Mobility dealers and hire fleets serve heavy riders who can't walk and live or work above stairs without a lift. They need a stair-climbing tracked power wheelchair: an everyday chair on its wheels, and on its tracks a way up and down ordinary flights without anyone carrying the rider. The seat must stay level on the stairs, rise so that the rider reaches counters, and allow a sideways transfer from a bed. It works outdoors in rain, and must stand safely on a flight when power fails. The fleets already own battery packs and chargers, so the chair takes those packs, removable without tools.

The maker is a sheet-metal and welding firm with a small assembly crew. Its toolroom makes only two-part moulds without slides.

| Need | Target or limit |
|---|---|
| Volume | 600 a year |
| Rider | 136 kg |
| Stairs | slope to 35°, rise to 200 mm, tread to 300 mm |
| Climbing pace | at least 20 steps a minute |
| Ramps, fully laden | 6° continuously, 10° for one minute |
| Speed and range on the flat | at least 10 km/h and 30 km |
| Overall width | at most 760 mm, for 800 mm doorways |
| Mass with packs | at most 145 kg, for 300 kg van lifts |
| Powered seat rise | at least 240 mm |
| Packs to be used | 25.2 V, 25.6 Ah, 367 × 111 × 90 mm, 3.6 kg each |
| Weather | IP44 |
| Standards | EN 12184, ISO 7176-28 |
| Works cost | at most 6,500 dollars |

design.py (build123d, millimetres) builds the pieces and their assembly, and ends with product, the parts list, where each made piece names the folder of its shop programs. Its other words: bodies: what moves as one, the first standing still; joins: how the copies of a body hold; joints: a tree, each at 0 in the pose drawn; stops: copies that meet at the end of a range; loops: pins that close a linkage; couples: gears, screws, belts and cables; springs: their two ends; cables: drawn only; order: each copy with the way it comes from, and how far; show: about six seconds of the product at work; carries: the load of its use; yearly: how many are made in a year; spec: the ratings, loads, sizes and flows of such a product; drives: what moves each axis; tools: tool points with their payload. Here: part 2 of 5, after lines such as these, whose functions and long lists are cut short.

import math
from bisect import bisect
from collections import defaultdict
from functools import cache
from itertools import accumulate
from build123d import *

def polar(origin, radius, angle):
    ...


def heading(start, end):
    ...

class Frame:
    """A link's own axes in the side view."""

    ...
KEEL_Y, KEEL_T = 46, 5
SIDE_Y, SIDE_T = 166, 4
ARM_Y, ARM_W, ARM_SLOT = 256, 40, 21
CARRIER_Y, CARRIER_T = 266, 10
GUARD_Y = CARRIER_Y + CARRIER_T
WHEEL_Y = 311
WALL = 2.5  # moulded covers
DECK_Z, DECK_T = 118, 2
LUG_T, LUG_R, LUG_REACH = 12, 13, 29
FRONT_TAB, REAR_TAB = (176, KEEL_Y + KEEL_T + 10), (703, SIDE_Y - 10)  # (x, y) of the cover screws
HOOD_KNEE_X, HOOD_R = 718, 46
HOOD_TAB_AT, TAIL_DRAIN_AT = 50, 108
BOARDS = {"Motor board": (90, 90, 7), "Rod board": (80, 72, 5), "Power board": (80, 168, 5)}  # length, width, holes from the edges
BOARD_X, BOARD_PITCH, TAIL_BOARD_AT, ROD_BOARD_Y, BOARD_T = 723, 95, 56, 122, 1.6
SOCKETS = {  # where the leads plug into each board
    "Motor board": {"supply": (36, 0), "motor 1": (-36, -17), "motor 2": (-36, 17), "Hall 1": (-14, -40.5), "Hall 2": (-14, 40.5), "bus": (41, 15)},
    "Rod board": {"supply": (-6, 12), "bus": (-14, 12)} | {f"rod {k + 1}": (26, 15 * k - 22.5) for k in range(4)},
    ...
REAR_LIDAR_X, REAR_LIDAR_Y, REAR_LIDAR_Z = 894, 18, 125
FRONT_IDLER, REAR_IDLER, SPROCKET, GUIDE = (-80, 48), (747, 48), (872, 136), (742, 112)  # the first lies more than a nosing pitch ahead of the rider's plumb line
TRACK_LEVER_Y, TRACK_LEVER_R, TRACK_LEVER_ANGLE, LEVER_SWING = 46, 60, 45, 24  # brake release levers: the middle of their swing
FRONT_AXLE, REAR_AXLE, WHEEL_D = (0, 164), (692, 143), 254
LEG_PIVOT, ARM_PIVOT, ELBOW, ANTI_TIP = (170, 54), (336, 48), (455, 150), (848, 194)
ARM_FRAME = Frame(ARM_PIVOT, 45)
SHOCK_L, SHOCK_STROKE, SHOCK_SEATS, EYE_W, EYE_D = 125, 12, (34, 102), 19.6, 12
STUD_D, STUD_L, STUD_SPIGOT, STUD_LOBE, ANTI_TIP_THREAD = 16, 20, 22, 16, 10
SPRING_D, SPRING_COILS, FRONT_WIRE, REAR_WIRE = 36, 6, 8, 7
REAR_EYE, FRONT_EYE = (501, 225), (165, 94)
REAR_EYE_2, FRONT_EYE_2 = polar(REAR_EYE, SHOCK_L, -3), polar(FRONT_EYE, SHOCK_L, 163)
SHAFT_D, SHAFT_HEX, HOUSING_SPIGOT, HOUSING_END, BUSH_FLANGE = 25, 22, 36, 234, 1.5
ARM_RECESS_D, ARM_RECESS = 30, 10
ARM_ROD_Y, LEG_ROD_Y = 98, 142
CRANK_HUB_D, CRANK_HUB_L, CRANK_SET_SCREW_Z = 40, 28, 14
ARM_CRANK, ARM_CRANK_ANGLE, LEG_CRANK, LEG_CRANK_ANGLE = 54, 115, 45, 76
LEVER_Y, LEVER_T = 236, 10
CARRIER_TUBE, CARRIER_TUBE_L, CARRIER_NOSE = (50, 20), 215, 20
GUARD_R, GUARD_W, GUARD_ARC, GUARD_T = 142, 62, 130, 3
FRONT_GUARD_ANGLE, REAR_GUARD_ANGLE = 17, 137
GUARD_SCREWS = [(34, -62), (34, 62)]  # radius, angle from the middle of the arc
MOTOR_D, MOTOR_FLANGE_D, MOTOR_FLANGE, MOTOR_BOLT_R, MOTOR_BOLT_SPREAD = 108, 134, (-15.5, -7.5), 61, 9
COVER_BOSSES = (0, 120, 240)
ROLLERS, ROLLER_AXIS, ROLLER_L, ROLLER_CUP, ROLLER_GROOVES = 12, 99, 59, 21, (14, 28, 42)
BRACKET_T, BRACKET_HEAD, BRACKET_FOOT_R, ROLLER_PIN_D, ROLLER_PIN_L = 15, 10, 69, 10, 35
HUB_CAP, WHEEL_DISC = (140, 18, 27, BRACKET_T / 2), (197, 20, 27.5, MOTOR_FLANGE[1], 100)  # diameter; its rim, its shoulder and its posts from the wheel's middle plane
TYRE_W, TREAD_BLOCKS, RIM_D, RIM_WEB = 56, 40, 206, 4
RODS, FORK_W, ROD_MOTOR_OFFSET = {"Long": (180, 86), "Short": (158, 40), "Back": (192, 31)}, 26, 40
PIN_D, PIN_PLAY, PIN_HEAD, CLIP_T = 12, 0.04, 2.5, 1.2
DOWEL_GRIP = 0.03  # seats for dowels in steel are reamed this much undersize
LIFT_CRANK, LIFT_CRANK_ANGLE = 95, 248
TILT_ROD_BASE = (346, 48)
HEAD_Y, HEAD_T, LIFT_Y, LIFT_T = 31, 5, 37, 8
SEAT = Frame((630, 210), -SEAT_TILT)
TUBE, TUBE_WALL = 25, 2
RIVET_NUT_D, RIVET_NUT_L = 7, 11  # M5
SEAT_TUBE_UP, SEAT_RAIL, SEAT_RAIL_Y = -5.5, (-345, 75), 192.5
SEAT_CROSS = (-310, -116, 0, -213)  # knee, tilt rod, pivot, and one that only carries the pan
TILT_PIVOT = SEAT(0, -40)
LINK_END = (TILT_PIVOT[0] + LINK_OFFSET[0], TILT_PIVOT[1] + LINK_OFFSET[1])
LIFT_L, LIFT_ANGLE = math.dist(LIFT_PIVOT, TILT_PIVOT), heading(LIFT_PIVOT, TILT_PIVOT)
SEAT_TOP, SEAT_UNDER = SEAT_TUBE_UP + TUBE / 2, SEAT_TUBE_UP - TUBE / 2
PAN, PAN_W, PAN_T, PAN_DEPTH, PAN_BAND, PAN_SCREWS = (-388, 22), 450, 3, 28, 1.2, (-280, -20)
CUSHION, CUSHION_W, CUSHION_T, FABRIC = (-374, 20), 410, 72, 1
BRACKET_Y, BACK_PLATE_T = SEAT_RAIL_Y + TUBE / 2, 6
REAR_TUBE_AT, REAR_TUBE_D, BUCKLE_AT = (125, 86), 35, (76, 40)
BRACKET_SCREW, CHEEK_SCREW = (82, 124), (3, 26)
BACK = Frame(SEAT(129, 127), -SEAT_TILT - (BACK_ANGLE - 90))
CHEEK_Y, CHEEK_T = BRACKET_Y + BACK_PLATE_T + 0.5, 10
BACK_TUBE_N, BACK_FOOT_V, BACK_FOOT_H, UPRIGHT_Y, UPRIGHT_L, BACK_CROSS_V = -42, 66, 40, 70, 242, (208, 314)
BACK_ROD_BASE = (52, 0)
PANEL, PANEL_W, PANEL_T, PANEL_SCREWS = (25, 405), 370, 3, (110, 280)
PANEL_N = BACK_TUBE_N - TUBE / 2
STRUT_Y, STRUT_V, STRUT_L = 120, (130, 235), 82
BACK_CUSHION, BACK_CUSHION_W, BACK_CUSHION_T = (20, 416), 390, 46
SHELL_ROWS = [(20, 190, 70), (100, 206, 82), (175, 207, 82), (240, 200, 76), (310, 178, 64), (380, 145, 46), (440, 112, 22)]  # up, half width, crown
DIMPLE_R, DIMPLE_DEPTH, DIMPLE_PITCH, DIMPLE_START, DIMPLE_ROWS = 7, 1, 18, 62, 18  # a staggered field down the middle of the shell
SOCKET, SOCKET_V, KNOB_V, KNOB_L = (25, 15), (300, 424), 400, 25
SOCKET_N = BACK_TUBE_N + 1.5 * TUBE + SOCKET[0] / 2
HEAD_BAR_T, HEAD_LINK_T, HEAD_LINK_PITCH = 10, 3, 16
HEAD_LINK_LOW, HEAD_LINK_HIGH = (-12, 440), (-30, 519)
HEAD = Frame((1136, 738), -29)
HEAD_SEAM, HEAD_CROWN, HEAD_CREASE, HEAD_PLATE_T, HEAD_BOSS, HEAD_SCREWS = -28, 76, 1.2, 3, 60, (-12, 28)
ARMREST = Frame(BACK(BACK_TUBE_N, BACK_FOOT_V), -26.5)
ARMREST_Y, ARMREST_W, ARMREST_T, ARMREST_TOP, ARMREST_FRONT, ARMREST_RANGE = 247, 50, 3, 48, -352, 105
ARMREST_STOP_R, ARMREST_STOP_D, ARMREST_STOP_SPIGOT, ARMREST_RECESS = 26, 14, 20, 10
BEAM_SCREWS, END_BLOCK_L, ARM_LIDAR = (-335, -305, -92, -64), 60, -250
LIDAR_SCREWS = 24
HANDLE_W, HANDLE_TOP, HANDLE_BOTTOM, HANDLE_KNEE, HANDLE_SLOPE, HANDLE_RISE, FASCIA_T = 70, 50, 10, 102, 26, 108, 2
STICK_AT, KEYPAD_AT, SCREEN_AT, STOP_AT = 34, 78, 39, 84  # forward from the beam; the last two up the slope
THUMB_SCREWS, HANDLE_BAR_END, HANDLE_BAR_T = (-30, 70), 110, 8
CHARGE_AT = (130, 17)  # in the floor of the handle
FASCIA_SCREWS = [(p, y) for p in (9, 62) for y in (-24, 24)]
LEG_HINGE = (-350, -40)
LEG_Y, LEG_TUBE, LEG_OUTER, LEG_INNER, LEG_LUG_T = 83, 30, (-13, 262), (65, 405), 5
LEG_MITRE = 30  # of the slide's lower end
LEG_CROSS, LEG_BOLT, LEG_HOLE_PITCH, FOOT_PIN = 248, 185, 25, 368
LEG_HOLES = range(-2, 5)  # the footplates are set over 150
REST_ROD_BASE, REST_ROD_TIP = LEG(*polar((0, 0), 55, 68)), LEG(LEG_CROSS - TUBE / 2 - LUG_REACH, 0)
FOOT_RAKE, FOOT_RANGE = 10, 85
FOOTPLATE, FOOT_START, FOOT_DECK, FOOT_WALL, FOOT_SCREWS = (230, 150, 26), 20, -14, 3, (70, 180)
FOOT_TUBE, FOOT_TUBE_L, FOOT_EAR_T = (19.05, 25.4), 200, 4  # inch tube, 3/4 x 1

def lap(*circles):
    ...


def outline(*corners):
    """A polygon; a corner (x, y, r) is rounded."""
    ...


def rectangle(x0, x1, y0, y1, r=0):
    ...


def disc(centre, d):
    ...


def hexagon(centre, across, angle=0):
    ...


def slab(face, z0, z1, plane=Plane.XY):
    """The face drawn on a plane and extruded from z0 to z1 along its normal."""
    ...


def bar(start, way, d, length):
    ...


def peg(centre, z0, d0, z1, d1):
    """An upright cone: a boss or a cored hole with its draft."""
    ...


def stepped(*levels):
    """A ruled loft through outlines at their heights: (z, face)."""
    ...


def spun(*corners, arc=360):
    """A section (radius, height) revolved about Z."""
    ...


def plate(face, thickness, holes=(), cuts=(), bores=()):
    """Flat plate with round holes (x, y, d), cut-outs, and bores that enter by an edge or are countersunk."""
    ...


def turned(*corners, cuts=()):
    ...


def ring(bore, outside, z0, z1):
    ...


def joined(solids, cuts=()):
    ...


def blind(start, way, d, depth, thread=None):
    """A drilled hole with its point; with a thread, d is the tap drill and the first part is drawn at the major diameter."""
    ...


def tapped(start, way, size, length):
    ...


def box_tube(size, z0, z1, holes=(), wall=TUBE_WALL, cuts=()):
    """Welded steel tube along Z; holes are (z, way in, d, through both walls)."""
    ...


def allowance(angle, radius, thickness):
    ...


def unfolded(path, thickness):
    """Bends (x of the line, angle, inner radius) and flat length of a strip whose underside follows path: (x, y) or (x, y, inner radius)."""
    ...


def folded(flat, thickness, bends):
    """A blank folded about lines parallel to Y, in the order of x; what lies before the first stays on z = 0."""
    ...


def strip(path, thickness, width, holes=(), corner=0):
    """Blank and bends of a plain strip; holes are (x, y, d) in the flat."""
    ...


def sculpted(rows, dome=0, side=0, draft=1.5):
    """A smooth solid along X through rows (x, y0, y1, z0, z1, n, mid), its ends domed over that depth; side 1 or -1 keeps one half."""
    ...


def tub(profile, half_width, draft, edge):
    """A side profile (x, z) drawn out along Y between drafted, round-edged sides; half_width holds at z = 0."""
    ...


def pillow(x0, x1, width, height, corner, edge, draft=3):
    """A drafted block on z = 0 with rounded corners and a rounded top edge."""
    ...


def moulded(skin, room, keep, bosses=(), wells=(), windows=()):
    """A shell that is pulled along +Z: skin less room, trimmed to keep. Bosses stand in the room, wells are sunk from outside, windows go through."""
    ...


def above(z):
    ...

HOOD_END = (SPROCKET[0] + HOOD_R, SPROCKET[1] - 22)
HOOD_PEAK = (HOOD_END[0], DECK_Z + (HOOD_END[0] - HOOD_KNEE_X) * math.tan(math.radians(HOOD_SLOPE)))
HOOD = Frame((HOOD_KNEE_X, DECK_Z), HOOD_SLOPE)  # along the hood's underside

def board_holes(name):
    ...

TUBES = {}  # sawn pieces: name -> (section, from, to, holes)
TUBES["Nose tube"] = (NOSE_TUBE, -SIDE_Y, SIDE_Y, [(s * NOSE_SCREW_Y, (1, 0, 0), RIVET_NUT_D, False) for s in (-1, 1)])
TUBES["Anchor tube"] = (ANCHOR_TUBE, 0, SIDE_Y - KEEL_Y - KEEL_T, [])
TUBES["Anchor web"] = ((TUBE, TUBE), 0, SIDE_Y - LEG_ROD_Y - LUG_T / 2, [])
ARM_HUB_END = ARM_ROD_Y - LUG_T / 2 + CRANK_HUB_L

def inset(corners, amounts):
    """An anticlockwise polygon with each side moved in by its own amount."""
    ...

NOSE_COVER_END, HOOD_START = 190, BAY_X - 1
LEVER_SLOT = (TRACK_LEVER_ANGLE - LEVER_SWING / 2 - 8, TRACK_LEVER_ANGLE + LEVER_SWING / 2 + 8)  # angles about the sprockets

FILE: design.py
def hood_blank():
    path = [(HOOD_START, DECK_Z), (HOOD_KNEE_X, DECK_Z, 6), (*HOOD_PEAK, HOOD_R), HOOD_END]
    length = unfolded(path, DECK_T)[1]
    lidar, roll_end = length - (REAR_LIDAR_Z - HOOD_END[1]), length - (SPROCKET[1] - HOOD_END[1])
    screws = (REAR_TAB[0] - HOOD_START, unfolded([*path[:2], HOOD(HOOD_TAB_AT, 0)], DECK_T)[1], lidar)
    face, thickness, bends = strip(path, DECK_T, 2 * (SIDE_Y + SIDE_T), [(x, s * REAR_TAB[1], 5.5) for x in screws for s in (-1, 1)], 3)
    windows = [lap((lidar, s * REAR_LIDAR_Y - 7, 6), (lidar, s * REAR_LIDAR_Y + 7, 6)) for s in (-1, 1)]
    slots = [rectangle(*[roll_end - allowance(a, HOOD_R, DECK_T) for a in LEVER_SLOT[::-1]], s * TRACK_LEVER_Y - 3, s * TRACK_LEVER_Y + 3) for s in (-1, 1)]
    return face.cut(*windows, *slots).face(), thickness, bends


def make_tail_hood():
    """The lid of the bay; the track brakes' levers stand through its roll."""
    first, last = LEVER_SLOT
    slot = Rot(0, 0, first) * spun((HOOD_R - 1, -3), (HOOD_R + 4, -3), (HOOD_R + 4, 3), (HOOD_R - 1, 3), arc=last - first)
    return joined([folded(*hood_blank())], [Pos(SPROCKET[0] - HOOD_START, s * TRACK_LEVER_Y, SPROCKET[1] - DECK_Z) * Rot(90, 0, 0) * slot for s in (-1, 1)])


PLUG_PEGS = [(x + 2.325, y + s * 10.87) for name, (x, y) in SOCKETS["Motor board"].items() if name.startswith("motor") for s in (-1, 1)]  # for Molex Mega-Fit 76829-0006
PACK_FUSES = {side: (-8, SOCKETS["Power board"][f"{side} battery"][1]) for side in ("left", "right")}  # the peg of each holder, Littelfuse 178.6165


def bare_board(name, pegs=(), peg_d=3):
    with BuildPart() as board:
        with BuildSketch():
            RectangleRounded(*BOARDS[name][:2], 3)
            with Locations(*board_holes(name)):
                Circle(1.6, mode=Mode.SUBTRACT)
            for centre in pegs:
                add(disc(centre, peg_d), mode=Mode.SUBTRACT)
        extrude(amount=BOARD_T)
    return board.part


def make_motor_board():
    return bare_board("Motor board", PLUG_PEGS)


def make_rod_board():
    return bare_board("Rod board")


def make_power_board():
    return bare_board("Power board", PACK_FUSES.values(), 2.4)


# ---------------------------------------------------------------- rear arms and front legs
HEX_HOLE = SHAFT_HEX + 0.05
ARM_HOLES = [(*ARM_FRAME.local(point), 11.95) for point in (ELBOW, REAR_EYE)]  # an undersize reamer: press fits for pins ISO 2338
ARM_SLOT_START, ARM_SLOT_FLOOR, ARM_SLOT_R, ARM_EDGE = 116, 23, 9, 3
ARM_CRANK_HEX = 30  # a flat faces the set screw
ARM_HEX = ARM_CRANK_ANGLE + ARM_CRANK_HEX - ARM_FRAME.angle
WHEEL_LEAD, LEAD_WAY, LEAD_WAY_R, LEAD_WAY_W = 7, [(108, -46), (92, -10), (34, 1), (16, 21), (26, 44)], 22, 8  # the wheel's lead lies in the arm's inner face


def lead_way():
    return FilletPolyline(*LEAD_WAY, radius=LEAD_WAY_R, mode=Mode.PRIVATE).wire()


def arm_circles():
    (ex, ey, _), (sx, sy, _) = ARM_HOLES
    return [(0, 0, 28), (58, -54, -30), (88, -23, 10), (ex, ey, 29), (207, -22, -15), (sx, sy + 4, 15)]


def rear_arm(hand):
    """hand is the sign of z on the inner face."""
    way = Face(lead_way().offset_2d(LEAD_WAY_W / 2))
    with BuildPart() as arm:
        with BuildSketch():
            add(lap(*arm_circles()))
        extrude(amount=ARM_W / 2, both=True)
        fillet(arm.edges().group_by(Axis.Z)[0] + arm.edges().group_by(Axis.Z)[-1], ARM_EDGE)
        with BuildSketch():
            add(hexagon((0, 0), HEX_HOLE, ARM_HEX))
            for x, y, d in ARM_HOLES:
                add(disc((x, y), d))
        extrude(amount=ARM_W, both=True, mode=Mode.SUBTRACT)
        for s in (-1, 1):
            add(bar((0, 0, s * (ARM_W / 2 - ARM_RECESS)), (0, 0, s), ARM_RECESS_D, ARM_W), mode=Mode.SUBTRACT)
        add(slab(rectangle(ARM_SLOT_START, 300, -ARM_SLOT / 2, ARM_SLOT / 2, ARM_SLOT_R), -ARM_SLOT_FLOOR, 60, Plane.XZ), mode=Mode.SUBTRACT)
        add(slab(way, hand * (ARM_W / 2 - LEAD_WAY_W), hand * ARM_W), mode=Mode.SUBTRACT)
    return arm.part


def make_left_rear_arm():
    return rear_arm(-1)


def make_right_rear_arm():
    return rear_arm(1)


def make_arm_cap():
    """Covers the shaft's end screw, and is pressed into the arm's recess."""
    r = ARM_RECESS_D / 2
    return turned((0, 4), (20, 3.6, 2), (22, 0), (r + 0.045, 0), (r + 0.045, -5), (r - 0.5, -6), (r - 2, -6), (r - 2, 1.2), (0, 1.2))


SHAFTS = {  # (diameter or "hex", y at which that step ends), from the inner end
    "arm": (ARM_ROD_Y - LUG_T / 2 + 0.5, [("hex", ARM_HUB_END), (SHAFT_D - 0.05, ARM_Y - ARM_W / 2 + ARM_RECESS), ("hex", ARM_Y + ARM_W / 2 - ARM_RECESS - 0.5)]),
    "leg": (LEG_ROD_Y - LUG_T / 2 + 0.5, [("hex", LEG_ROD_Y + LUG_T / 2), (SHAFT_D - 0.05, LEVER_Y), ("hex", LEVER_Y + LEVER_T), (19.95, GUARD_Y + 0.3)]),
}


def shaft_blank(kind):
    """As turned; z is the distance from the middle of the chair."""
    start, steps = SHAFTS[kind]
    r, (last, end) = (SHAFT_D - 0.05) / 2, steps[-1]
    tip = [(r, end - 0.5), (r - 0.5, end)] if last == "hex" else [(r, steps[-2][1]), (last / 2, steps[-2][1]), (last / 2, end - 0.5), (last / 2 - 0.5, end)]
    return turned((0, start), (r - 0.5, start), (r, start + 0.5), *tip, (0, end), cuts=[tapped((0, 0, start), (0, 0, 1), 8, 18), tapped((0, 0, end), (0, 0, -1), 8, 18)])


def pivot_shaft(kind):
    start, steps = SHAFTS[kind]
    with BuildPart() as shaft:
        add(shaft_blank(kind))
        for (size, end), z in zip(steps, [start, *(end for _, end in steps)]):
            if size == "hex":
                with BuildSketch(Plane.XY.offset(z)):
                    Circle(SHAFT_D)
                    add(hexagon((0, 0), SHAFT_HEX), mode=Mode.SUBTRACT)
                extrude(amount=end - z, mode=Mode.SUBTRACT)
    return shaft.part


def make_arm_shaft():
    return pivot_shaft("arm")


def make_leg_shaft():
    return pivot_shaft("leg")


def crank_outline(length, end):
    return lap((0, 0, CRANK_HUB_D / 2), (length, 0, end))


LEVER_L, LEVER_ANGLE = math.dist(LEG_PIVOT, FRONT_EYE), heading(LEG_PIVOT, FRONT_EYE)
LEG_CRANK_HEX = LEVER_ANGLE - LEG_CRANK_ANGLE


def make_arm_crank():
    """A long hub spreads the rear wheel's moment over the hexagon, and a set screw takes up its play."""
    with BuildPart() as crank:
        with BuildSketch():
            add(crank_outline(ARM_CRANK, LUG_R - 1))
        extrude(amount=LUG_T / 2, both=True)
        with BuildSketch():
            Circle(CRANK_HUB_D / 2)
        extrude(amount=CRANK_HUB_L - LUG_T / 2)
        with BuildSketch():
            add([hexagon((0, 0), HEX_HOLE, ARM_CRANK_HEX), disc((ARM_CRANK, 0), PIN_D)])
        extrude(amount=CRANK_HUB_L, both=True, mode=Mode.SUBTRACT)
        add(bar((0, 0, CRANK_SET_SCREW_Z), (1, 0, 0), 8, CRANK_HUB_D), mode=Mode.SUBTRACT)
    return crank.part


def make_leg_crank():
    return plate(crank_outline(LEG_CRANK, LUG_R - 1), LUG_T, [(LEG_CRANK, 0, PIN_D)], [hexagon((0, 0), HEX_HOLE, LEG_CRANK_HEX)])


def make_leg_lever():
    return plate(crank_outline(LEVER_L, STUD_LOBE), LEVER_T, [(LEVER_L, 0, STUD_SPIGOT + 0.1)], [hexagon((0, 0), HEX_HOLE)])


def stud(spigot, d, length, cuts=()):
    """z = 0 is its plate's face; the spigot's chamfer takes the weld from behind, which is dressed flush."""
    return turned((0, -CARRIER_T), (spigot / 2 - 3, -CARRIER_T), (spigot / 2, 3 - CARRIER_T), (spigot / 2, 0), (d / 2, 0), (d / 2, length - 0.5), (d / 2 - 0.5, length), (0, length), cuts=cuts)


def make_shock_stud():
    return stud(STUD_SPIGOT, STUD_D - 0.05, STUD_L, [tapped((0, 0, STUD_L), (0, 0, -1), 6, 12)])


SLEEVES = {  # sawn from round tube: outside, wall, length
    "Leg sleeve": (32, 3, SIDE_Y - BUSH_FLANGE - 0.2 - LEG_ROD_Y - LUG_T / 2),
    "Head sleeve": (17, 2, HEAD_Y - FORK_W / 2 - 0.3),
    "Rear tube": (REAR_TUBE_D, 4, 2 * BRACKET_Y),
}


def sleeve(name):
    d, wall, length = SLEEVES[name]
    return ring(d - 2 * wall, d, 0, length)


def make_leg_sleeve():
    return sleeve("Leg sleeve")


def carrier_plate(edge, axle, guard_angle, holes):
    """The motor's axle sits in it by two flats."""
    seat = (disc(axle, 16.3) & rectangle(axle[0] - 9, axle[0] + 9, axle[1] - 6.15, axle[1] + 6.15)).face()
    return plate(edge, CARRIER_T, holes + [(*polar(axle, r, guard_angle + a), 5) for r, a in GUARD_SCREWS], [seat])


def make_front_carrier():
    """Passes under its shock and hooks up to the far eye."""
    edge = lap((48, 74, 16), (*LEG_PIVOT, 22), (132, 107, -32), (68, 109, -13), (*FRONT_EYE_2, STUD_LOBE), (6, 196, 11), (-2, 162, 22))
    return carrier_plate(edge, FRONT_AXLE, FRONT_GUARD_ANGLE, [(*LEG_PIVOT, 30.2), (*FRONT_EYE_2, STUD_SPIGOT + 0.1)])


def make_rear_carrier():
    edge = lap((620, 142, 13), (694, 141, 24), (744, 172, -22), (*ANTI_TIP, 12), (*REAR_EYE_2, STUD_LOBE))
    return carrier_plate(edge, REAR_AXLE, REAR_GUARD_ANGLE, [(*ANTI_TIP, ANTI_TIP_THREAD), (*REAR_EYE_2, STUD_SPIGOT + 0.1), (664, 188, 36)])


def boss(bore, outside, length, stock=0):
    """stock is left in the bore until the weldment is reamed."""
    a, b, lead = bore / 2, outside / 2, 0.4 + stock
    return turned((a + 0.4, 0), (b - 0.4, 0), (b, 0.4), (b, length - 0.4), (b - 0.4, length), (a + 0.4, length), (a - stock, length - lead), (a - stock, lead))


BOSSES = {"Carrier boss": (23, 30, GUARD_Y - LEVER_Y - LEVER_T - 0.2), "Elbow boss": (14, 20, ARM_SLOT - 0.4), "Lift boss": (14, 40, 2 * (LIFT_Y + LIFT_T) + 1)}
TUBES["Carrier tube"] = (CARRIER_TUBE, -CARRIER_NOSE, CARRIER_TUBE_L - CARRIER_NOSE, [(0, (0, 1, 0), 20.1, True)])


def make_carrier_boss():
    return boss(*BOSSES["Carrier boss"])


def make_elbow_boss():
    return boss(*BOSSES["Elbow boss"])


def make_carrier_tube():
    return box_tube(*TUBES["Carrier tube"])


def mudguard_form():
    """An arc about +X, open toward the wheel at -Z; z = 0 lies on the carrier."""
    def drum(wall):
        return spun((0, -wall), (GUARD_R - 1 - wall, -wall, 12 - wall), (GUARD_R + 1 - wall, -GUARD_W - 2), (0, -GUARD_W - 2))
    half = GUARD_ARC / 2
    plan = outline((0, 0), polar((0, 0), 400, -half), (400, 0), polar((0, 0), 400, half)).fuse(disc((0, 0), 86)).clean()
    holes = [disc((0, 0), 24)] + [disc(polar((0, 0), r, a), 5.5) for r, a in GUARD_SCREWS]
    return dict(skin=drum(0), room=drum(GUARD_T), keep=slab(plan.face(), -GUARD_W, 50), windows=[slab(h, -GUARD_T - 1, 1) for h in holes])


def make_mudguard():
    return moulded(**mudguard_form())


# ---------------------------------------------------------------- wheels: +Z points outward from the wheel's middle plane
def hub_cover_form(d, rim, crown, foot, flat=0):
    """Its posts stand at the height foot; flat is the diameter of a level centre, where it has one."""
    def dome(wall):
        middle = (flat / 2, 31 - wall) if flat else (d / 5, 31 - wall, 300 - wall)
        return spun((0, rim - 6), (d / 2 - wall + 0.2, rim - 6), (d / 2 - wall - 0.2, crown - wall, 4 - wall), middle, (0, 31 - wall))
    spots = [polar((0, 0), MOTOR_BOLT_R, a) for a in COVER_BOSSES]
    roof = crown + (31 - crown) * (d / 2 - MOTOR_BOLT_R) / (d / 2 - (flat / 2 or d / 5)) - WALL / 2
    posts = [peg(p, foot, 7, roof, 7.8).cut(peg(p, foot, 3, crown - 1.5, 2.5)) for p in spots]
    return dome(0), dome(WALL), posts, rim


def hub_cover(skin, room, posts, rim):
    with BuildPart() as cover:
        add(skin & above(rim))
        add(room, mode=Mode.SUBTRACT)
        add(posts)
    return cover.part


def make_hub_cap():
    return hub_cover(*hub_cover_form(*HUB_CAP))


def make_wheel_disc():
    return hub_cover(*hub_cover_form(*WHEEL_DISC))


RIM_SEAT = [(RIM_D / 2 + 0.5, -26), (RIM_D / 2 - 0.5, 26)]
RIM_BOLTS = [polar((0, 0), MOTOR_BOLT_R, 30 + 60 * k + MOTOR_BOLT_SPREAD) for k in range(6)]


def make_rim():
    (r0, z0), (r1, z1), web, bore = *RIM_SEAT, MOTOR_FLANGE[1], MOTOR_D / 2 + 0.3
    holes = [peg(p, web, 6.4, web + RIM_WEB, 6.8) for p in RIM_BOLTS] + [peg(polar((0, 0), MOTOR_BOLT_R, a), web, 8.6, web + RIM_WEB, 9) for a in COVER_BOSSES]
    return turned((bore, web), (r0 - 4.6, web, 2), (r0 - 3.6, z0), (r0, z0), (r1, z1), (r1 - 2.8, z1), (r1 - 4, web + RIM_WEB, 2), (bore + 0.2, web + RIM_WEB), cuts=holes)


def make_tyre():
    """Slanted grooves cross each shoulder, half a pitch apart."""
    (r0, z0), (r1, z1), r, half = *RIM_SEAT, WHEEL_D / 2, TYRE_W / 2
    groove = outline((r - 18, -10), (r + 1, 1), (r + 1, 4), (r - 18, -7))
    with BuildPart() as tyre:
        add(spun((r0, z0), (r0 + 5, -half, 4), (r - 2, 1 - half, 13), (r, 0, 60), (r - 2, half - 1, 13), (r1 + 5, half, 4), (r1, z1)))
        floor = spun((r - 18, -half - 1), (r - 15, 2 - half), (r - 8, 4 - half), (r - 3.5, -15), (r - 3.5, -6), (r + 2, -6), (r + 2, -half - 1), arc=20)
        cutter = (slab(groove, -half - 1, 0) & Rot(0, 0, -10) * floor).solid()
        add([Rot(0, 0, 360 * (k + (s > 0) / 2) / TREAD_BLOCKS + 1.6) * (cutter if s < 0 else cutter.mirror(Plane.XY)) for k in range(TREAD_BLOCKS) for s in (-1, 1)], mode=Mode.SUBTRACT)
    return tyre.part


def roller_radius(along):
    """Each roller's flank lies on the wheel's circle."""
    return math.sqrt((WHEEL_D / 2) ** 2 - along ** 2) - ROLLER_AXIS


CORE_SKIN = [(25.6, 0), (23.3, ROLLER_CUP + 3.9, 2), (9.2, ROLLER_CUP + 4.3, 2), (8.8, ROLLER_L)]
CORE_RIBS, CORE_RIB_END = 6, 48
ROLLER_PIN_SEAT, ROLLER_WAIST = ROLLER_CUP - 1 + ROLLER_PIN_L, 38


def core_ribs():
    """They brace the cup's floor against the stem, and key the tread."""
    rib = stepped((ROLLER_CUP + 3, rectangle(7.5, 21, -1.6, 1.6)), (CORE_RIB_END, rectangle(7.5, 9.8, -1, 1)))
    return [Rot(0, 0, 360 * (k + 0.5) / CORE_RIBS) * rib for k in range(CORE_RIBS)]


def make_roller_core():
    """z runs from the cup's mouth to the nose."""
    return joined([turned(*CORE_SKIN, (6.9, ROLLER_L), (6.8, ROLLER_PIN_SEAT - 0.3), (5.3, ROLLER_PIN_SEAT - 0.3), (5.12, ROLLER_WAIST), (5.3, ROLLER_CUP - 0.7), (6.8, ROLLER_CUP - 0.7), (7.3, ROLLER_CUP),
                          (19.5, ROLLER_CUP, 2), (21.2, 3), (23.6, 0)), *core_ribs()])


def roller_skin():
    with BuildPart() as skin:
        with BuildSketch(Plane.XZ):
            with BuildLine():
                flank = ThreePointArc(*[(roller_radius(z), z) for z in (0, ROLLER_L / 2, ROLLER_L)])
                Polyline(flank @ 1, (0, ROLLER_L), (0, 0), flank @ 0)
            make_face()
            for z in ROLLER_GROOVES:
                r = roller_radius(z) - (1.6 if z < ROLLER_CUP else 2.5)
                add(outline((r, z - 0.7), (r + 6, z - 1.3), (r + 6, z + 1.3), (r, z + 0.7)), mode=Mode.SUBTRACT)
        revolve(axis=Axis.Z)
    return skin.part


def make_roller_tread():
    with BuildPart() as tread:
        add(roller_skin())
        add([spun((0, 0), *CORE_SKIN, (0, ROLLER_L)), *core_ribs()], mode=Mode.SUBTRACT)
    return tread.part


BRACKET_FOOT_ANGLE = 83  # of the middle of its foot, from the roller's axis
ROLLER_PIN_BORE = ROLLER_PIN_D - DOWEL_GRIP


def make_roller_bracket():
    """Reaches from the motor's flange into a roller's cup; the roller's axis runs toward -X at y = ROLLER_AXIS. Two bolts hold its foot."""
    face, half = 1 - ROLLER_CUP, 180 / ROLLERS - 0.3
    back, top = face + BRACKET_HEAD, ROLLER_AXIS + 8

    def foot(radius, angle):
        return polar((0, 0), radius, BRACKET_FOOT_ANGLE + angle)
    edge = outline(foot(MOTOR_D / 2, half), foot(MOTOR_D / 2, -half), (*foot(BRACKET_FOOT_R, -half), 2), (12.6, 76, 6), (back + 0.5, 100.5, 6), (back, top, 1), (face, top, 1), (face, 81.8, 3), (-2.6, 80, 3),
                   (1.2, 76.6, 4), (1.2, 69.4, 3), (*foot(BRACKET_FOOT_R, half), 2))
    holes = [(*foot(MOTOR_BOLT_R, a), d) for a, d in ((-MOTOR_BOLT_SPREAD, 6.1), (0, 3.9), (MOTOR_BOLT_SPREAD, 6.1))]
    return plate(edge, BRACKET_T, holes, [disc((0, 0), MOTOR_D + 0.2)], [bar((face, ROLLER_AXIS, 0), (1, 0, 0), ROLLER_PIN_BORE, 2 * BRACKET_HEAD)])


# ---------------------------------------------------------------- seat lift
def make_lift_arm():
    return plate(lap((0, 0, 32), (LIFT_L, 0, 16)), LIFT_T, [(0, 0, BOSSES["Lift boss"][1] + 0.2), (LIFT_L, 0, 14)])


def make_lift_boss():
    return boss(*BOSSES["Lift boss"])


def make_lift_crank():
    return plate(lap((0, 0, 29), (LIFT_CRANK, 0, LUG_R - 1)), LUG_T, [(0, 0, BOSSES["Lift boss"][1] + 0.2), (LIFT_CRANK, 0, PIN_D)])


def make_lift_link():
    return plate(lap((0, 0, 14), (LIFT_L, 0, 14)), LIFT_T, [(0, 0, 14), (LIFT_L, 0, 14)])


HEAD_TIE_AT = (590, 108)


def make_lift_head():
    edge = lap((*TILT_ROD_BASE, 14), (*LINK_END, 15), (*TILT_PIVOT, 16))
    return plate(edge, HEAD_T, [(*TILT_ROD_BASE, PIN_D - DOWEL_GRIP), (*LINK_END, PIN_D), (*TILT_PIVOT, PIN_D)], [outline((450, 76, 5), (525, 90, 8), (525, 116, 8))])


TUBES["Head tie"] = ((TUBE, TUBE), -HEAD_Y, HEAD_Y, [])


def make_head_tie():
    return box_tube(*TUBES["Head tie"])


def make_head_sleeve():
    return sleeve("Head sleeve")


TILT_LUG_Y = LIFT_Y + LIFT_T + 0.5
PIN_GRIPS = {
    "Fork pin": FORK_W, "Link pin": KEEL_Y + KEEL_T - LIFT_Y, "Tie pin": 2 * (LIFT_Y + LIFT_T), "Lift pin": 2 * (KEEL_Y + KEEL_T),
    "Tilt pin": 2 * (TILT_LUG_Y + LIFT_T), "Back pin": CHEEK_Y + CHEEK_T - BRACKET_Y, "Knee pin": LEG_TUBE + 0.6 + 2 * LEG_LUG_T, "Foot pin": FOOT_TUBE[1] + 2 * FOOT_EAR_T,
}
PIN_SLACK, PIN_TIP = 0.3, 2.5


def pin(name):
    """Headed pin with a groove for DIN 6799 10; the shank points to -Z."""
    r, groove = (PIN_D - PIN_PLAY) / 2, -PIN_GRIPS[name] - PIN_SLACK
    under, end = groove - CLIP_T - 0.05, groove - CLIP_T - 0.05 - PIN_TIP
    return turned((0, PIN_HEAD), (8, PIN_HEAD), (8.5, PIN_HEAD - 0.5), (8.5, 0), (r, 0), (r, groove), (5, groove), (5, under), (r, under), (r, end + 0.8), (r - 0.8, end), (0, end))


def make_fork_pin():
    return pin("Fork pin")


def make_link_pin():
    return pin("Link pin")


def make_tie_pin():
    return pin("Tie pin")


def make_lift_pin():
    return pin("Lift pin")


def make_tilt_pin():
    return pin("Tilt pin")


def make_back_pin():
    return pin("Back pin")


def make_knee_pin():
    return pin("Knee pin")


def make_foot_pin():
    return pin("Foot pin")


# ---------------------------------------------------------------- seat
SEAT_CROSS_HALF = SEAT_RAIL_Y - TUBE / 2
TUBES["Seat rail"] = ((TUBE, TUBE), *SEAT_RAIL, [(u, (1, 0, 0), RIVET_NUT_D, False) for u in PAN_SCREWS])

TUBES["Seat cross tube"] = ((TUBE, TUBE), -SEAT_CROSS_HALF, SEAT_CROSS_HALF, [])


def make_seat_rail():
    return box_tube(*TUBES["Seat rail"])


def make_seat_cross_tube():
    return box_tube(*TUBES["Seat cross tube"])


def make_rear_tube():
    return sleeve("Rear tube")


def make_tilt_lug():
    """Reaches forward to the cross tube on which the tilt rod pushes, and brings that thrust back to the pivot."""
    front, eye = SEAT_CROSS[1] - TUBE / 2, SEAT.local(TILT_PIVOT)
    return plate(lap((front, SEAT_UNDER, 0), (front + 8, -30, 6), (*eye, 15), (SEAT_CROSS[2] + TUBE / 2, SEAT_UNDER, 0)), LIFT_T, [(*eye, PIN_D)])


def make_rest_rod_lug():
    eye = SEAT.local(REST_ROD_BASE)
    return plate(lap((SEAT_CROSS[0] - TUBE / 2, SEAT_UNDER, 0), (*eye, LUG_R - 1), (SEAT_CROSS[0] + TUBE / 2, SEAT_UNDER, 0)), LUG_T, [(*eye, PIN_D)])


def make_knee_lug():
    front, rear = SEAT_CROSS[0] - TUBE / 2, SEAT_CROSS[0] + TUBE / 2 - 3
    edge = outline((front, SEAT_TOP - 4), (-366, -8, 8), (-372, -70, 10), (-330, -74, 10), (rear, -34, 6), (rear, SEAT_UNDER), (front, SEAT_UNDER))
    return plate(edge, LEG_LUG_T, [(*LEG_HINGE, PIN_D)])


def make_back_bracket():
    hinge = SEAT.local(BACK.origin)
    edge = lap((38, SEAT_TUBE_UP, 10), (64, SEAT_TUBE_UP, 10), (*REAR_TUBE_AT, 22), (*hinge, 16), (*BRACKET_SCREW, 12), (56, 86, -22), (70, 44, 14))
    return plate(edge, BACK_PLATE_T, [(*hinge, PIN_D), (*BUCKLE_AT, 8.5), (*BRACKET_SCREW, 8)])


def make_back_rod_lug():
    eye = SEAT.local(BACK(*BACK_ROD_BASE))
    return plate(lap((*REAR_TUBE_AT, 27), (*eye, LUG_R - 1)), LUG_T, [(*REAR_TUBE_AT, REAR_TUBE_D + 0.2), (*eye, PIN_D)])


PAN_FIXINGS = [(u, s * SEAT_RAIL_Y) for u in PAN_SCREWS for s in (-1, 1)]


def seat_pan_form():
    """z = 0 is the lower edge of its skirt; it is open at the rear."""
    def tray(wall):
        return Pos(0, 0, -2) * pillow(PAN[0] + wall, PAN[1] + 100, PAN_W - 2 * wall, PAN_DEPTH + 2 - wall, 45 - wall, 17 - wall)
    keep = slab(outline((-600, 0), (PAN[1] - 14, 0, 6), (PAN[1] + 6, 60), (-600, 60)), -400, 400, Plane.XZ)
    notch = slab(outline((-30, -1), (30, -1), (22, 19, 8), (-22, 19, 8)), PAN[0] - 5, PAN[0] + 25, Plane.YZ)  # clears the leg rest's push rod
    band = Pos(0, 0, -2) * pillow(PAN[0] - PAN_BAND, PAN[1] + 101, PAN_W + 2 * PAN_BAND, 12, 45 + PAN_BAND, 0.8)
    return dict(skin=tray(0).fuse(band).clean(), room=tray(PAN_T), keep=keep.cut(notch), windows=[slab(disc(p, 5.5), PAN_DEPTH - PAN_T - 1, PAN_DEPTH + 1) for p in PAN_FIXINGS])


def make_seat_pan():
    return moulded(**seat_pan_form())


def seat_pad(inside):
    return pillow(CUSHION[0] + inside, CUSHION[1] - inside, CUSHION_W - 2 * inside, CUSHION_T - inside, 46 - inside, 34 - inside, 4)


def back_pad(inside):
    return pillow(BACK_CUSHION[0] + inside, BACK_CUSHION[1] - inside, BACK_CUSHION_W - 2 * inside, BACK_CUSHION_T - inside, 62 - inside, 28 - inside, 4)


def foam(pad, screw_heads):
    return joined([pad(FABRIC)], [peg(p, 0, 16, 4, 14) for p in screw_heads])


def make_seat_foam():
    return foam(seat_pad, PAN_FIXINGS)


def make_seat_cover():
    return joined([seat_pad(0)], [seat_pad(FABRIC)])


# ---------------------------------------------------------------- backrest
ARMREST_STOP = ARMREST(0, ARMREST_STOP_R)
TUBES["Back foot tube"] = ((TUBE, BACK_FOOT_H), -CHEEK_Y, CHEEK_Y, [])
TUBES["Back upright"] = ((TUBE, TUBE), BACK_FOOT_V + BACK_FOOT_H / 2, BACK_FOOT_V + BACK_FOOT_H / 2 + UPRIGHT_L, [(v, (1, 0, 0), RIVET_NUT_D, False) for v in PANEL_SCREWS])
TUBES["Back cross tube"] = ((TUBE, TUBE), -UPRIGHT_Y - TUBE / 2, UPRIGHT_Y + TUBE / 2, [])
TUBES["Headrest socket"] = (SOCKET, *SOCKET_V, [(KNOB_V, (-1, 0, 0), 6.6, False)])


def make_back_foot_tube():
    return box_tube(*TUBES["Back foot tube"])


def make_back_upright():
    return box_tube(*TUBES["Back upright"])


def make_back_cross_tube():
    return box_tube(*TUBES["Back cross tube"])


def make_headrest_socket():
    return box_tube(*TUBES["Headrest socket"])


def make_back_cheek():
    foot, stop = (BACK_TUBE_N, BACK_FOOT_V), BACK.local(ARMREST_STOP)
    return plate(lap((0, 0, 16), (2, 58, 14), (*stop, 16), (*foot, 26)), CHEEK_T, [(0, 0, PIN_D), (*foot, 16.2), (*stop, ARMREST_STOP_SPIGOT + 0.1), (*CHEEK_SCREW, 5)])


def make_stop_stud():
    return stud(ARMREST_STOP_SPIGOT, ARMREST_STOP_D, STOP_SLOT_DEPTH)


STUB_COLLAR = ARMREST_Y - ARMREST_W / 2 - CHEEK_Y - CHEEK_T
STUB_END = STUB_COLLAR + ARMREST_W - ARMREST_RECESS + 0.2


def make_armrest_stub():
    """z = 0 lies on the cheek."""
    return turned((0, -CHEEK_T), (7.5, -CHEEK_T), (8, 0.5 - CHEEK_T), (8, 0), (13, 0), (13, STUB_COLLAR), (7.97, STUB_COLLAR), (7.97, STUB_END - 0.5), (7.47, STUB_END), (0, STUB_END),
                  cuts=[tapped((0, 0, STUB_END), (0, 0, -1), 8, 18)])


PANEL_FIXINGS = [(v, s * UPRIGHT_Y) for v in PANEL_SCREWS for s in (-1, 1)]
STRUTS = [(v, s * STRUT_Y) for v in STRUT_V for s in (-1, 1)]


def make_back_panel():
    return plate(rectangle(*PANEL, -PANEL_W / 2, PANEL_W / 2, 55), PANEL_T, [(*p, 5.5) for p in PANEL_FIXINGS + STRUTS])


def make_back_foam():
    return foam(back_pad, PANEL_FIXINGS + STRUTS)


def make_back_cover():
    return joined([back_pad(0)], [back_pad(FABRIC)])


def make_shell_strut():
    return turned((0, 0), (5.5, 0), (6, 0.5), (6, STRUT_L - 0.5), (5.5, STRUT_L), (0, STRUT_L), cuts=[tapped((0, 0, 0), (0, 0, 1), 5, 12), tapped((0, 0, STRUT_L), (0, 0, -1), 5, 12)])


SHELL_SEAT = PANEL_N + STRUT_L


@cache
def back_shell_form():
    """x runs up the back and z rearward. Its wings reach forward beside the cushion, above the armrests."""
    def bowl(wall):
        return sculpted([(v + (wall if v > 400 else -wall if v < 30 else 0), wall - half, half - wall, -150, crown - wall, 2.8, -72 - wall) for v, half, crown in SHELL_ROWS], side=1)
    trim = outline((32, 120), (37, 26, 6), (84, 22, 12), (108, -60, 8), (152, -62, 10), (192, 2, 45), (290, 13, 200), (420, 4, 6), (428, 120))
    skin, dimples = bowl(0), []
    for row in range(DIMPLE_ROWS):
        for k in range(row % 2 - 4, 5, 2):
            point, normal = skin.find_intersection_points(Axis((DIMPLE_START + row * DIMPLE_PITCH, k * DIMPLE_PITCH, 100), (0, 0, -1)))[0]
            dimples.append(Pos(point + normal * (DIMPLE_R - DIMPLE_DEPTH)) * Rot(0, 90, 0) * Rot(0, 0, 180) * Solid.make_sphere(DIMPLE_R))
    return dict(skin=skin, room=bowl(PAN_T), keep=slab(trim, -400, 400, Plane.XZ),
                bosses=[peg(p, SHELL_SEAT, 17, 90, 21) for p in STRUTS], wells=[*(peg(p, SHELL_SEAT + PAN_T, 11.5, 90, 15.5) for p in STRUTS), Compound(dimples)],
                windows=[slab(disc(p, 5.5), SHELL_SEAT - 1, SHELL_SEAT + PAN_T + 1) for p in STRUTS] + [peg((KNOB_V, 0), 20, 10, 60, 9)])


def make_back_shell():
    return moulded(**back_shell_form())


# ---------------------------------------------------------------- headrest
def link_eyes(first):
    return [first, (first[0] + HEAD_LINK_PITCH, first[1])]


def make_headrest_post():
    (a, v), (b, _) = link_eyes(HEAD_LINK_LOW)
    left, right = SOCKET_N - 10.2, SOCKET_N + 10.2
    edge = outline((left, 310, 2), (right, 310, 2), (right, v - 8, 4), (b + 8, v + 8, 6), (a - 8, v + 8, 6), (a - 8, v - 8, 6), (left, v - 12, 2))
    return plate(edge, HEAD_BAR_T, [(*p, 5.5) for p in link_eyes(HEAD_LINK_LOW)])


HEAD_LINK_L = math.dist(HEAD_LINK_LOW, HEAD_LINK_HIGH)


def make_headrest_link():
    return plate(lap((0, 0, 7), (HEAD_LINK_L, 0, 7)), HEAD_LINK_T, [(0, 0, 5.5), (HEAD_LINK_L, 0, 5.5)])


def make_headrest_stem():
    eyes = [HEAD.local(BACK(*p)) for p in link_eyes(HEAD_LINK_HIGH)]
    (ax, ay), (bx, by), front = *eyes, HEAD_SEAM + HEAD_PLATE_T
    edge = outline((ax - 6, ay - 11, 6), (bx + 11, by - 6, 6), (HEAD_BOSS + 2, -36, 10), (HEAD_BOSS, -30), (HEAD_BOSS, 38, 4), (front, 24), (front, -4), (42, -16, 10), (ax - 2, ay + 20, 20), (ax - 11, ay + 4, 4))
    return plate(edge, HEAD_BAR_T, [(*p, 5.5) for p in eyes], bores=[tapped((HEAD_BOSS, y, 0), (-1, 0, 0), 5, 12) for y in HEAD_SCREWS])


def make_headrest_plate():
    return plate(rectangle(-12, 32, -85, 85, 12), HEAD_PLATE_T)


def headrest_seam(shift=0):
    """Seen from the side: x is across the chair, y up, z rearward."""
    return slab(outline((-130, 18 + shift), (-70, 6 + shift, 30), (-22, HEAD_SEAM + shift, 14), (42, HEAD_SEAM + shift, 14), (92, 14 + shift, 10), (130, 18 + shift), (130, 150), (-130, 150)), -200, 200, Plane.YZ)


@cache
def headrest_shell_form():
    def dome(wall):
        rows = [(x - math.copysign(wall, x) * (x != 0), wall - high, high - wall, -100, deep - wall, 2.5, -36 - wall / 3) for x, high, deep in ((-120, 77, 64), (0, 82, HEAD_CROWN), (120, 77, 64))]
        return sculpted(rows, dome=62 - wall, side=1)
    spots = [(0, y) for y in HEAD_SCREWS]
    chin = slab(outline((-120, -60), (21, -60), (-4, 100), (-120, 100)), -200, 200, Plane.YZ)  # a crease runs round the shell above it
    return dict(skin=(dome(0) & chin).fuse(dome(HEAD_CREASE)).clean(), room=dome(WALL + HEAD_CREASE), keep=headrest_seam(), bosses=[peg(p, HEAD_BOSS, 16, 80, 17.5) for p in spots], wells=[peg(p, HEAD_BOSS + WALL, 11, 80, 12.5) for p in spots],
                windows=[slab(disc(p, 5.5), HEAD_BOSS - 1, HEAD_BOSS + WALL + 1) for p in spots] + [Solid.extrude_taper(Pos(0, 0, -20) * rectangle(-7.5, 7.5, -110, -25, 3.5), (0, 0, 110), 0.8)])


def make_headrest_shell():
    return moulded(**headrest_shell_form())


HEAD_PAD_MID = -14


def make_headrest_pad():
    """Foam with its own skin."""
    rows = [(x, -high, high, front, 60, 2.4, HEAD_PAD_MID) for x, high, front in ((-127, 83, -68), (0, 87, -60), (127, 83, -68))]
    return joined([sculpted(rows, dome=58)], [headrest_seam()])


# ---------------------------------------------------------------- armrests and control handle
HUB_CORNERS = [(-52, ARMREST_TOP), (-52, ARMREST_TOP - 4), (-35, -10), (-6, -48, 7), (38, -10, 6), (5, ARMREST_TOP, 6)]
HUB_FRONT = Frame(HUB_CORNERS[1], heading(*HUB_CORNERS[1:3]))  # down its front face, and into it
TONGUE_END, TONGUE_W, TONGUE_ROOT = -104, ARMREST_W - 4 * ARMREST_T, HUB_FRONT(31, 0)
STOP_SLOT_DEPTH, STOP_SLOT_W = 12, ARMREST_STOP_D + 0.2
LAMP_WAY, LAMP_WAY_Z, LAMP_WAY_L = 43, 9, 51  # the lamp lead's hole: down the front face, off the middle, its length
LAMP_HOLE = HUB_FRONT(LAMP_WAY, LAMP_WAY_L)


def hub_outline(top):
    """The hub together with the tongue that carries the beam."""
    return outline((TONGUE_END, top, 3), (TONGUE_END, TONGUE_ROOT[1], 3), (*TONGUE_ROOT, 11), *HUB_CORNERS[2:])


def stop_slot():
    return SlotArc(Edge.make_circle(ARMREST_STOP_R, start_angle=90, end_angle=90 + ARMREST_RANGE), STOP_SLOT_W, mode=Mode.PRIVATE).face()


def armrest_hub(hand):
    """The stop pin runs in an arc on the inner face; hand is the sign of z on the outer one."""
    half, web, slot = ARMREST_W / 2, ARMREST_TOP - ARMREST_T, stop_slot()
    with BuildPart() as hub:
        with BuildSketch():
            add(hub_outline(ARMREST_TOP))
            add(rectangle(TONGUE_END - 1, HUB_CORNERS[0][0], web, ARMREST_TOP + 1), mode=Mode.SUBTRACT)
        extrude(amount=TONGUE_W / 2, both=True)
        with BuildSketch():
            add(outline(*HUB_CORNERS))
        extrude(amount=half, both=True)
        add(slab(slot, -hand * half, hand * (STOP_SLOT_DEPTH - half)), mode=Mode.SUBTRACT)
        add([bar((0, 0, -half), (0, 0, 1), 16, ARMREST_W), bar((0, 0, hand * half), (0, 0, -hand), ARM_RECESS_D, ARMREST_RECESS)], mode=Mode.SUBTRACT)
        add([tapped((x, web, 0), (0, -1, 0), 5, 14) for x in BEAM_SCREWS[2:]], mode=Mode.SUBTRACT)
        add(blind((*LAMP_HOLE, hand * half), (0, 0, -hand), 8, half - LAMP_WAY_Z + 4), mode=Mode.SUBTRACT)
        add(bar((*HUB_FRONT(LAMP_WAY, 0), hand * LAMP_WAY_Z), (*polar((0, 0), 1, HUB_FRONT.angle + 90), 0), 5, LAMP_WAY_L), mode=Mode.SUBTRACT)
    return hub.part


def make_left_armrest_hub():
    return armrest_hub(1)


def make_right_armrest_hub():
    return armrest_hub(-1)


def make_hub_cover():
    return plate(outline((-45, 46, 2), (-2, -38, 3), (34, -9, 4), (3, 46, 4)), DECK_T, [(*LAMP_HOLE, 6)])


BEAM_FIXINGS = [(x, 5.5) for x in BEAM_SCREWS] + [(ARM_LIDAR + s * LIDAR_SCREWS / 2, 4.5) for s in (-1, 1)]


def beam_blank():
    """A channel that tapers toward the front. In the flat, x runs across it and y along it."""
    t, flank = ARMREST_T, 60
    bends, width = unfolded([(0, 0), (flank, 0, t), (flank, ARMREST_W, t), (0, ARMREST_W)], t)
    root, rear = bends[0][0] - allowance(90, t, t) / 2, HUB_CORNERS[0][0] - 0.3
    half = [(flank - 39, ARMREST_FRONT), (flank - 58, HUB_CORNERS[2][0] - 0.3), (root - 3, rear + 1.3), (root - 1, rear)]
    blank = outline(*half, *[(width - x, y) for x, y in half[::-1]])
    return blank.cut(*[disc((width / 2, y), d) for y, d in BEAM_FIXINGS]).face(), t, bends


def make_armrest_beam():
    return folded(*beam_blank())


def make_armrest_pad():
    return joined([pillow(ARMREST_FRONT + 1, -54, ARMREST_W - 2, 9, 8, 4)], [peg((x, 0), 0, 12, 3.2, 11) for x, _ in BEAM_FIXINGS])


END_BLOCK = (END_BLOCK_L, TONGUE_W, ARMREST_TOP - ARMREST_T - HANDLE_BOTTOM)


def make_armrest_end():
    """Closes the beam's front; x = 0 is that end, z = 0 its underside."""
    length, width, height = END_BLOCK
    holes = [tapped((x - ARMREST_FRONT, 0, height), (0, 0, -1), 5, 12) for x in BEAM_SCREWS[:2]] + [tapped((-THUMB_SCREWS[0], 0, 0), (0, 0, 1), 6, 12)]
    return joined([slab(rectangle(0, length, -width / 2, width / 2), 0, height)], holes)


def make_handle_bar():
    return plate(lap((THUMB_SCREWS[0], 0, 14), (HANDLE_BAR_END, 0, 14)), HANDLE_BAR_T, [(p, 0, 6.6) for p in THUMB_SCREWS])


HANDLE_TIP = polar((HANDLE_KNEE, 0), HANDLE_RISE, HANDLE_SLOPE)
HANDLE_DEPTH = HANDLE_TOP - HANDLE_BOTTOM
INSERT_L = 7  # the insert's barrel passes through the floor and bears on the handle bar


def handle_case_form():
    """x runs forward from the beam and z down from the fascia."""
    tip = (HANDLE_TIP[0], -HANDLE_TIP[1])
    corners = [(-2.5, -70, 1), (tip[0] + 10, -70, 1), (158, HANDLE_DEPTH, 26), (1.3, HANDLE_DEPTH, 8)]

    def case(wall):
        points = inset(corners, [-wall, wall, wall, wall])
        return tub(outline(points[0][:2], points[1][:2], *points[2:]), HANDLE_W / 2 - 0.8 - wall, 1.5, 6 - wall)
    keep = slab(outline((-30, 0), (HANDLE_KNEE, 0, 4), polar((HANDLE_KNEE, 0), 160, -HANDLE_SLOPE), (260, 90), (-30, 90)), -90, 90, Plane.XZ)
    posts = [peg(p, 0, 6, HANDLE_DEPTH, 7.4).cut(peg(p, 0, 2.4, 10, 2.2)) for p in FASCIA_SCREWS]
    thumb = (THUMB_SCREWS[1], 0)
    return dict(skin=case(0), room=case(WALL), keep=keep, bosses=posts + [peg(thumb, HANDLE_DEPTH - INSERT_L, 15, HANDLE_DEPTH, 16)], wells=[peg(p, 12, 3.6, HANDLE_DEPTH + 1, 4.4) for p in FASCIA_SCREWS],
                windows=[peg(thumb, HANDLE_DEPTH - INSERT_L - 1, 7.85, HANDLE_DEPTH + 1, 7.78), *[slab(disc(*hole), HANDLE_DEPTH - 6, HANDLE_DEPTH + 1) for hole in (((20, 21), 8), (CHARGE_AT, 12.2))]])


def make_handle_case():
    return moulded(**handle_case_form())


STICK_SCREWS = [(STICK_AT, s * 21) for s in (-1, 1)]


def fascia_blank():
    path = [(0, 0), (HANDLE_KNEE, 0, DECK_T), HANDLE_TIP]
    bends, length = unfolded(path, FASCIA_T)
    slope = length - HANDLE_RISE
    cuts = [disc((STICK_AT, 0), 34.4), disc((KEYPAD_AT, 0), 10), disc((slope + STOP_AT, 0), 12.2), rectangle(slope + SCREEN_AT - 22, slope + SCREEN_AT + 22, -18, 18, 2)]
    cuts += [disc(p, 3.2) for p in FASCIA_SCREWS + STICK_SCREWS]
    return rectangle(0, length, -HANDLE_W / 2, HANDLE_W / 2, 6).cut(*cuts).face(), FASCIA_T, bends


def make_fascia():
    return folded(*fascia_blank())


# ---------------------------------------------------------------- leg rest
TUBES["Leg tube"] = ((LEG_TUBE, LEG_TUBE), *LEG_OUTER, [(0, (0, 1, 0), PIN_D, True), (LEG_BOLT, (0, 1, 0), 6.6, True)])
TUBES["Leg slide"] = ((TUBE, TUBE), *LEG_INNER, [(FOOT_PIN, (0, 1, 0), PIN_D, True)] + [(LEG_BOLT - k * LEG_HOLE_PITCH, (0, 1, 0), 6.6, True) for k in LEG_HOLES])
TUBES["Leg cross tube"] = ((TUBE, TUBE), LEG_TUBE / 2 - LEG_Y, LEG_Y - LEG_TUBE / 2, [])
FOOT_TUBE_UP = FOOT_DECK - FOOT_WALL - FOOT_TUBE[0] / 2
FOOT_STOP = TUBE / 2 / math.cos(math.radians(FOOT_RAKE)) - FOOT_TUBE_UP * math.tan(math.radians(FOOT_RAKE))
TUBES["Foot tube"] = (FOOT_TUBE, FOOT_STOP, FOOT_TUBE_L, [(x, (-1, 0, 0), RIVET_NUT_D, False) for x in FOOT_SCREWS])


def make_leg_tube():
    return box_tube(*TUBES["Leg tube"])


def make_leg_slide():
    """Its front face reaches past the foot tube's whole end; the mitre keeps its back clear of the nose."""
    size, start, end, holes = TUBES["Leg slide"]
    mitre = Pos(0, 0, end) * Rot(0, -LEG_MITRE, 0) * slab(rectangle(-30, 30, -30, 30), 0, 30)
    return box_tube(size, start, end + TUBE / 2, holes, cuts=[mitre])


def make_leg_cross_tube():
    return box_tube(*TUBES["Leg cross tube"])


def make_foot_tube():
    """Its mitred end bears on the leg slide."""
    size, start, end, holes = TUBES["Foot tube"]
    mitre = Pos(0, 0, start) * Rot(0, FOOT_RAKE, 0) * slab(rectangle(-30, 30, -30, 30), -30, 0)
    return box_tube(size, start - 5, end, holes, cuts=[mitre])


def make_foot_ear():
    """Its neck passes under the footplate's edge and is as deep as the skirt."""
    top, low = FOOT_DECK - FOOT_WALL - 1, FOOT_DECK - FOOTPLATE[2]
    edge = lap((0, 0, 12), (-48, FOOT_TUBE_UP + 2, 4), (-48, low + 4, 4), (-8, low + 12, 12))
    return plate(edge.cut(rectangle(-60, 2 - FOOT_START, top, 20, FOOT_EAR_T)).face(), FOOT_EAR_T, [(0, 0, PIN_D)])


def footplate_form():
    """x runs forward from the hinge; z = 0 is the lower edge of its skirt."""
    length, width, depth = FOOTPLATE

    def tray(wall):
        return Pos(0, 0, -2) * pillow(FOOT_START + wall, FOOT_START + length - wall, width - 2 * wall, depth + 2 - wall, 24 - wall, 7 - wall)
    ribs = [Pos(0, y, depth - 0.5) * Solid.extrude_taper(lap((FOOT_START + 24, 0, 3), (FOOT_START + length - 24, 0, 3)), (0, 0, 1.7), 30) for y in (-54, -36, -18, 18, 36, 54)]
    notch = slab(outline((-19, -1), (19, -1), (17.5, depth - FOOT_WALL), (-17.5, depth - FOOT_WALL)), 0, FOOT_START + 14, Plane.YZ)
    return dict(skin=tray(0).fuse(*ribs).clean(), room=tray(FOOT_WALL), keep=above(0), windows=[notch] + [peg((x, 0), depth - FOOT_WALL - 1, 5.9, depth + 1, 5.5) for x in FOOT_SCREWS])


def make_footplate():
    return moulded(**footplate_form())


# ---------------------------------------------------------------- bought units
def fork(x, way):
    """A push rod's end, open toward way along X, with its pin along Z."""
    body = slab(lap((x, 0, 12), (x - way * 28, 0, 11)), -FORK_W / 2, FORK_W / 2) & slab(rectangle(*sorted((x + way * 13, x - way * 28)), -13, 13), -20, 20)
    gap = slab(rectangle(*sorted((x + way * 20, x - way * 25)), -20, 20), -LUG_T / 2 - 0.2, LUG_T / 2 + 0.2)
    return body.cut(gap, bar((x, 0, -20), (0, 0, 1), PIN_D, 40))


def rod_case(rod):
    """Gear case, tube and motor; x runs from its pin toward the rod."""
    closed = rod[0]
    gears = slab(lap((0, 0, 18), (ROD_MOTOR_OFFSET, 0, 20)), 28, 52, Plane.YZ)
    motor = [bar((52, ROD_MOTOR_OFFSET, 0), (1, 0, 0), 39, closed - 100), bar((closed - 48, ROD_MOTOR_OFFSET, 0), (1, 0, 0), 30, 8)]
    return joined([fork(0, -1), gears, bar((52, 0, 0), (1, 0, 0), 31, closed - 82), *motor], [bar((33, 0, 0), (1, 0, 0), 24.1, closed - 67), bar((33, 0, 0), (1, 0, 0), 20.1, closed)])


def rod_ram(rod):
    """x = 0 at its pin."""
    closed, stroke = rod
    return joined([fork(0, 1), bar((33 - closed, 0, 0), (1, 0, 0), 20, closed - 60), bar((33 - closed, 0, 0), (1, 0, 0), 24, closed - 67 - stroke)])


def shock_eye(x, bore):
    return slab(disc((x, 0), bore + 8).cut(disc((x, 0), bore + 0.05)).face(), -EYE_W / 2, EYE_W / 2)


def shock_spring(wire_d):
    """With ground ends, along Z; free length 76 at the rear and 73 at the front."""
    length = SHOCK_SEATS[1] - SHOCK_SEATS[0]
    turn = Helix(length / SPRING_COILS, length / SPRING_COILS, (SPRING_D - wire_d) / 2)
    with BuildPart() as spring:
        wire = Solid.sweep(Plane(origin=turn @ 0, z_dir=turn % 0) * disc((0, 0), wire_d), turn, is_frenet=True)
        add([Pos(0, 0, k * length / SPRING_COILS) * wire for k in range(SPRING_COILS)])
        add(slab(rectangle(-30, 30, -30, 30), 0, length), mode=Mode.INTERSECT)
    return spring.part


def shock_body(bore):
    """Damper with its notched preload ring; x runs from its eye toward the other."""
    seat, neck = SHOCK_SEATS[0], bore / 2 + 0.5
    nut = disc((0, 0), 38).cut(*[disc(polar((0, 0), 20, 45 * k), 7) for k in range(8)]).face()
    return joined([shock_eye(0, bore), bar((neck, 0, 0), (1, 0, 0), 16, seat - 7 - neck), slab(nut, seat - 7, seat, Plane.YZ), bar((seat, 0, 0), (1, 0, 0), 19, 78 - seat)],
                  [bar((66 - SHOCK_STROKE, 0, 0), (1, 0, 0), 14.1, SHOCK_STROKE + 6), bar((70, 0, 0), (1, 0, 0), 8.1, 10)])


def shock_rod():
    seat = SHOCK_SEATS[1]
    return joined([shock_eye(SHOCK_L, STUD_D), bar((66, 0, 0), (1, 0, 0), 14, 6), bar((70, 0, 0), (1, 0, 0), 8, seat - 70), bar((seat, 0, 0), (1, 0, 0), SPRING_D, 4), bar((seat + 4, 0, 0), (1, 0, 0), 14, 10)])


def lever_lugs(hub, z0, z1, first, spread=0, play=0):
    """Four lugs on a brake's housing; widened by the swing, they are the notches in its release lever."""
    half = math.degrees(1.5 / hub) + spread / 2
    lug = spun((hub - 1, z0), (hub + 2 + play, z0), (hub + 2 + play, z1), (hub - 1, z1), arc=2 * half)
    return [Rot(0, 0, first + 90 * k - half) * lug for k in range(4)]


def brake_lever(hub, z0, z1, reach, grips=()):
    """Points along +X; turned from one detent to the other, it lifts the brake off."""
    return joined([ring(2 * hub + 0.2, 2 * hub + 10, z0, z1), slab(rectangle(hub + 3, reach, -5, 5, 1.5), z0, z1), *grips], lever_lugs(hub, z0, z1, 0, LEVER_SWING, 0.3))


AXLE_SHOULDER = GUARD_Y - WHEEL_Y
AXLE_THREAD = (AXLE_SHOULDER - CARRIER_T - 14, AXLE_SHOULDER - CARRIER_T + 0.5)
MOTOR_BOLTS = [polar((0, 0), MOTOR_BOLT_R, 360 * k / ROLLERS + s * MOTOR_BOLT_SPREAD) for k in range(ROLLERS) for s in (-1, 1)]
WHEEL_LEVER = (11, -31.6, -28.8)  # its seat's radius, and its faces
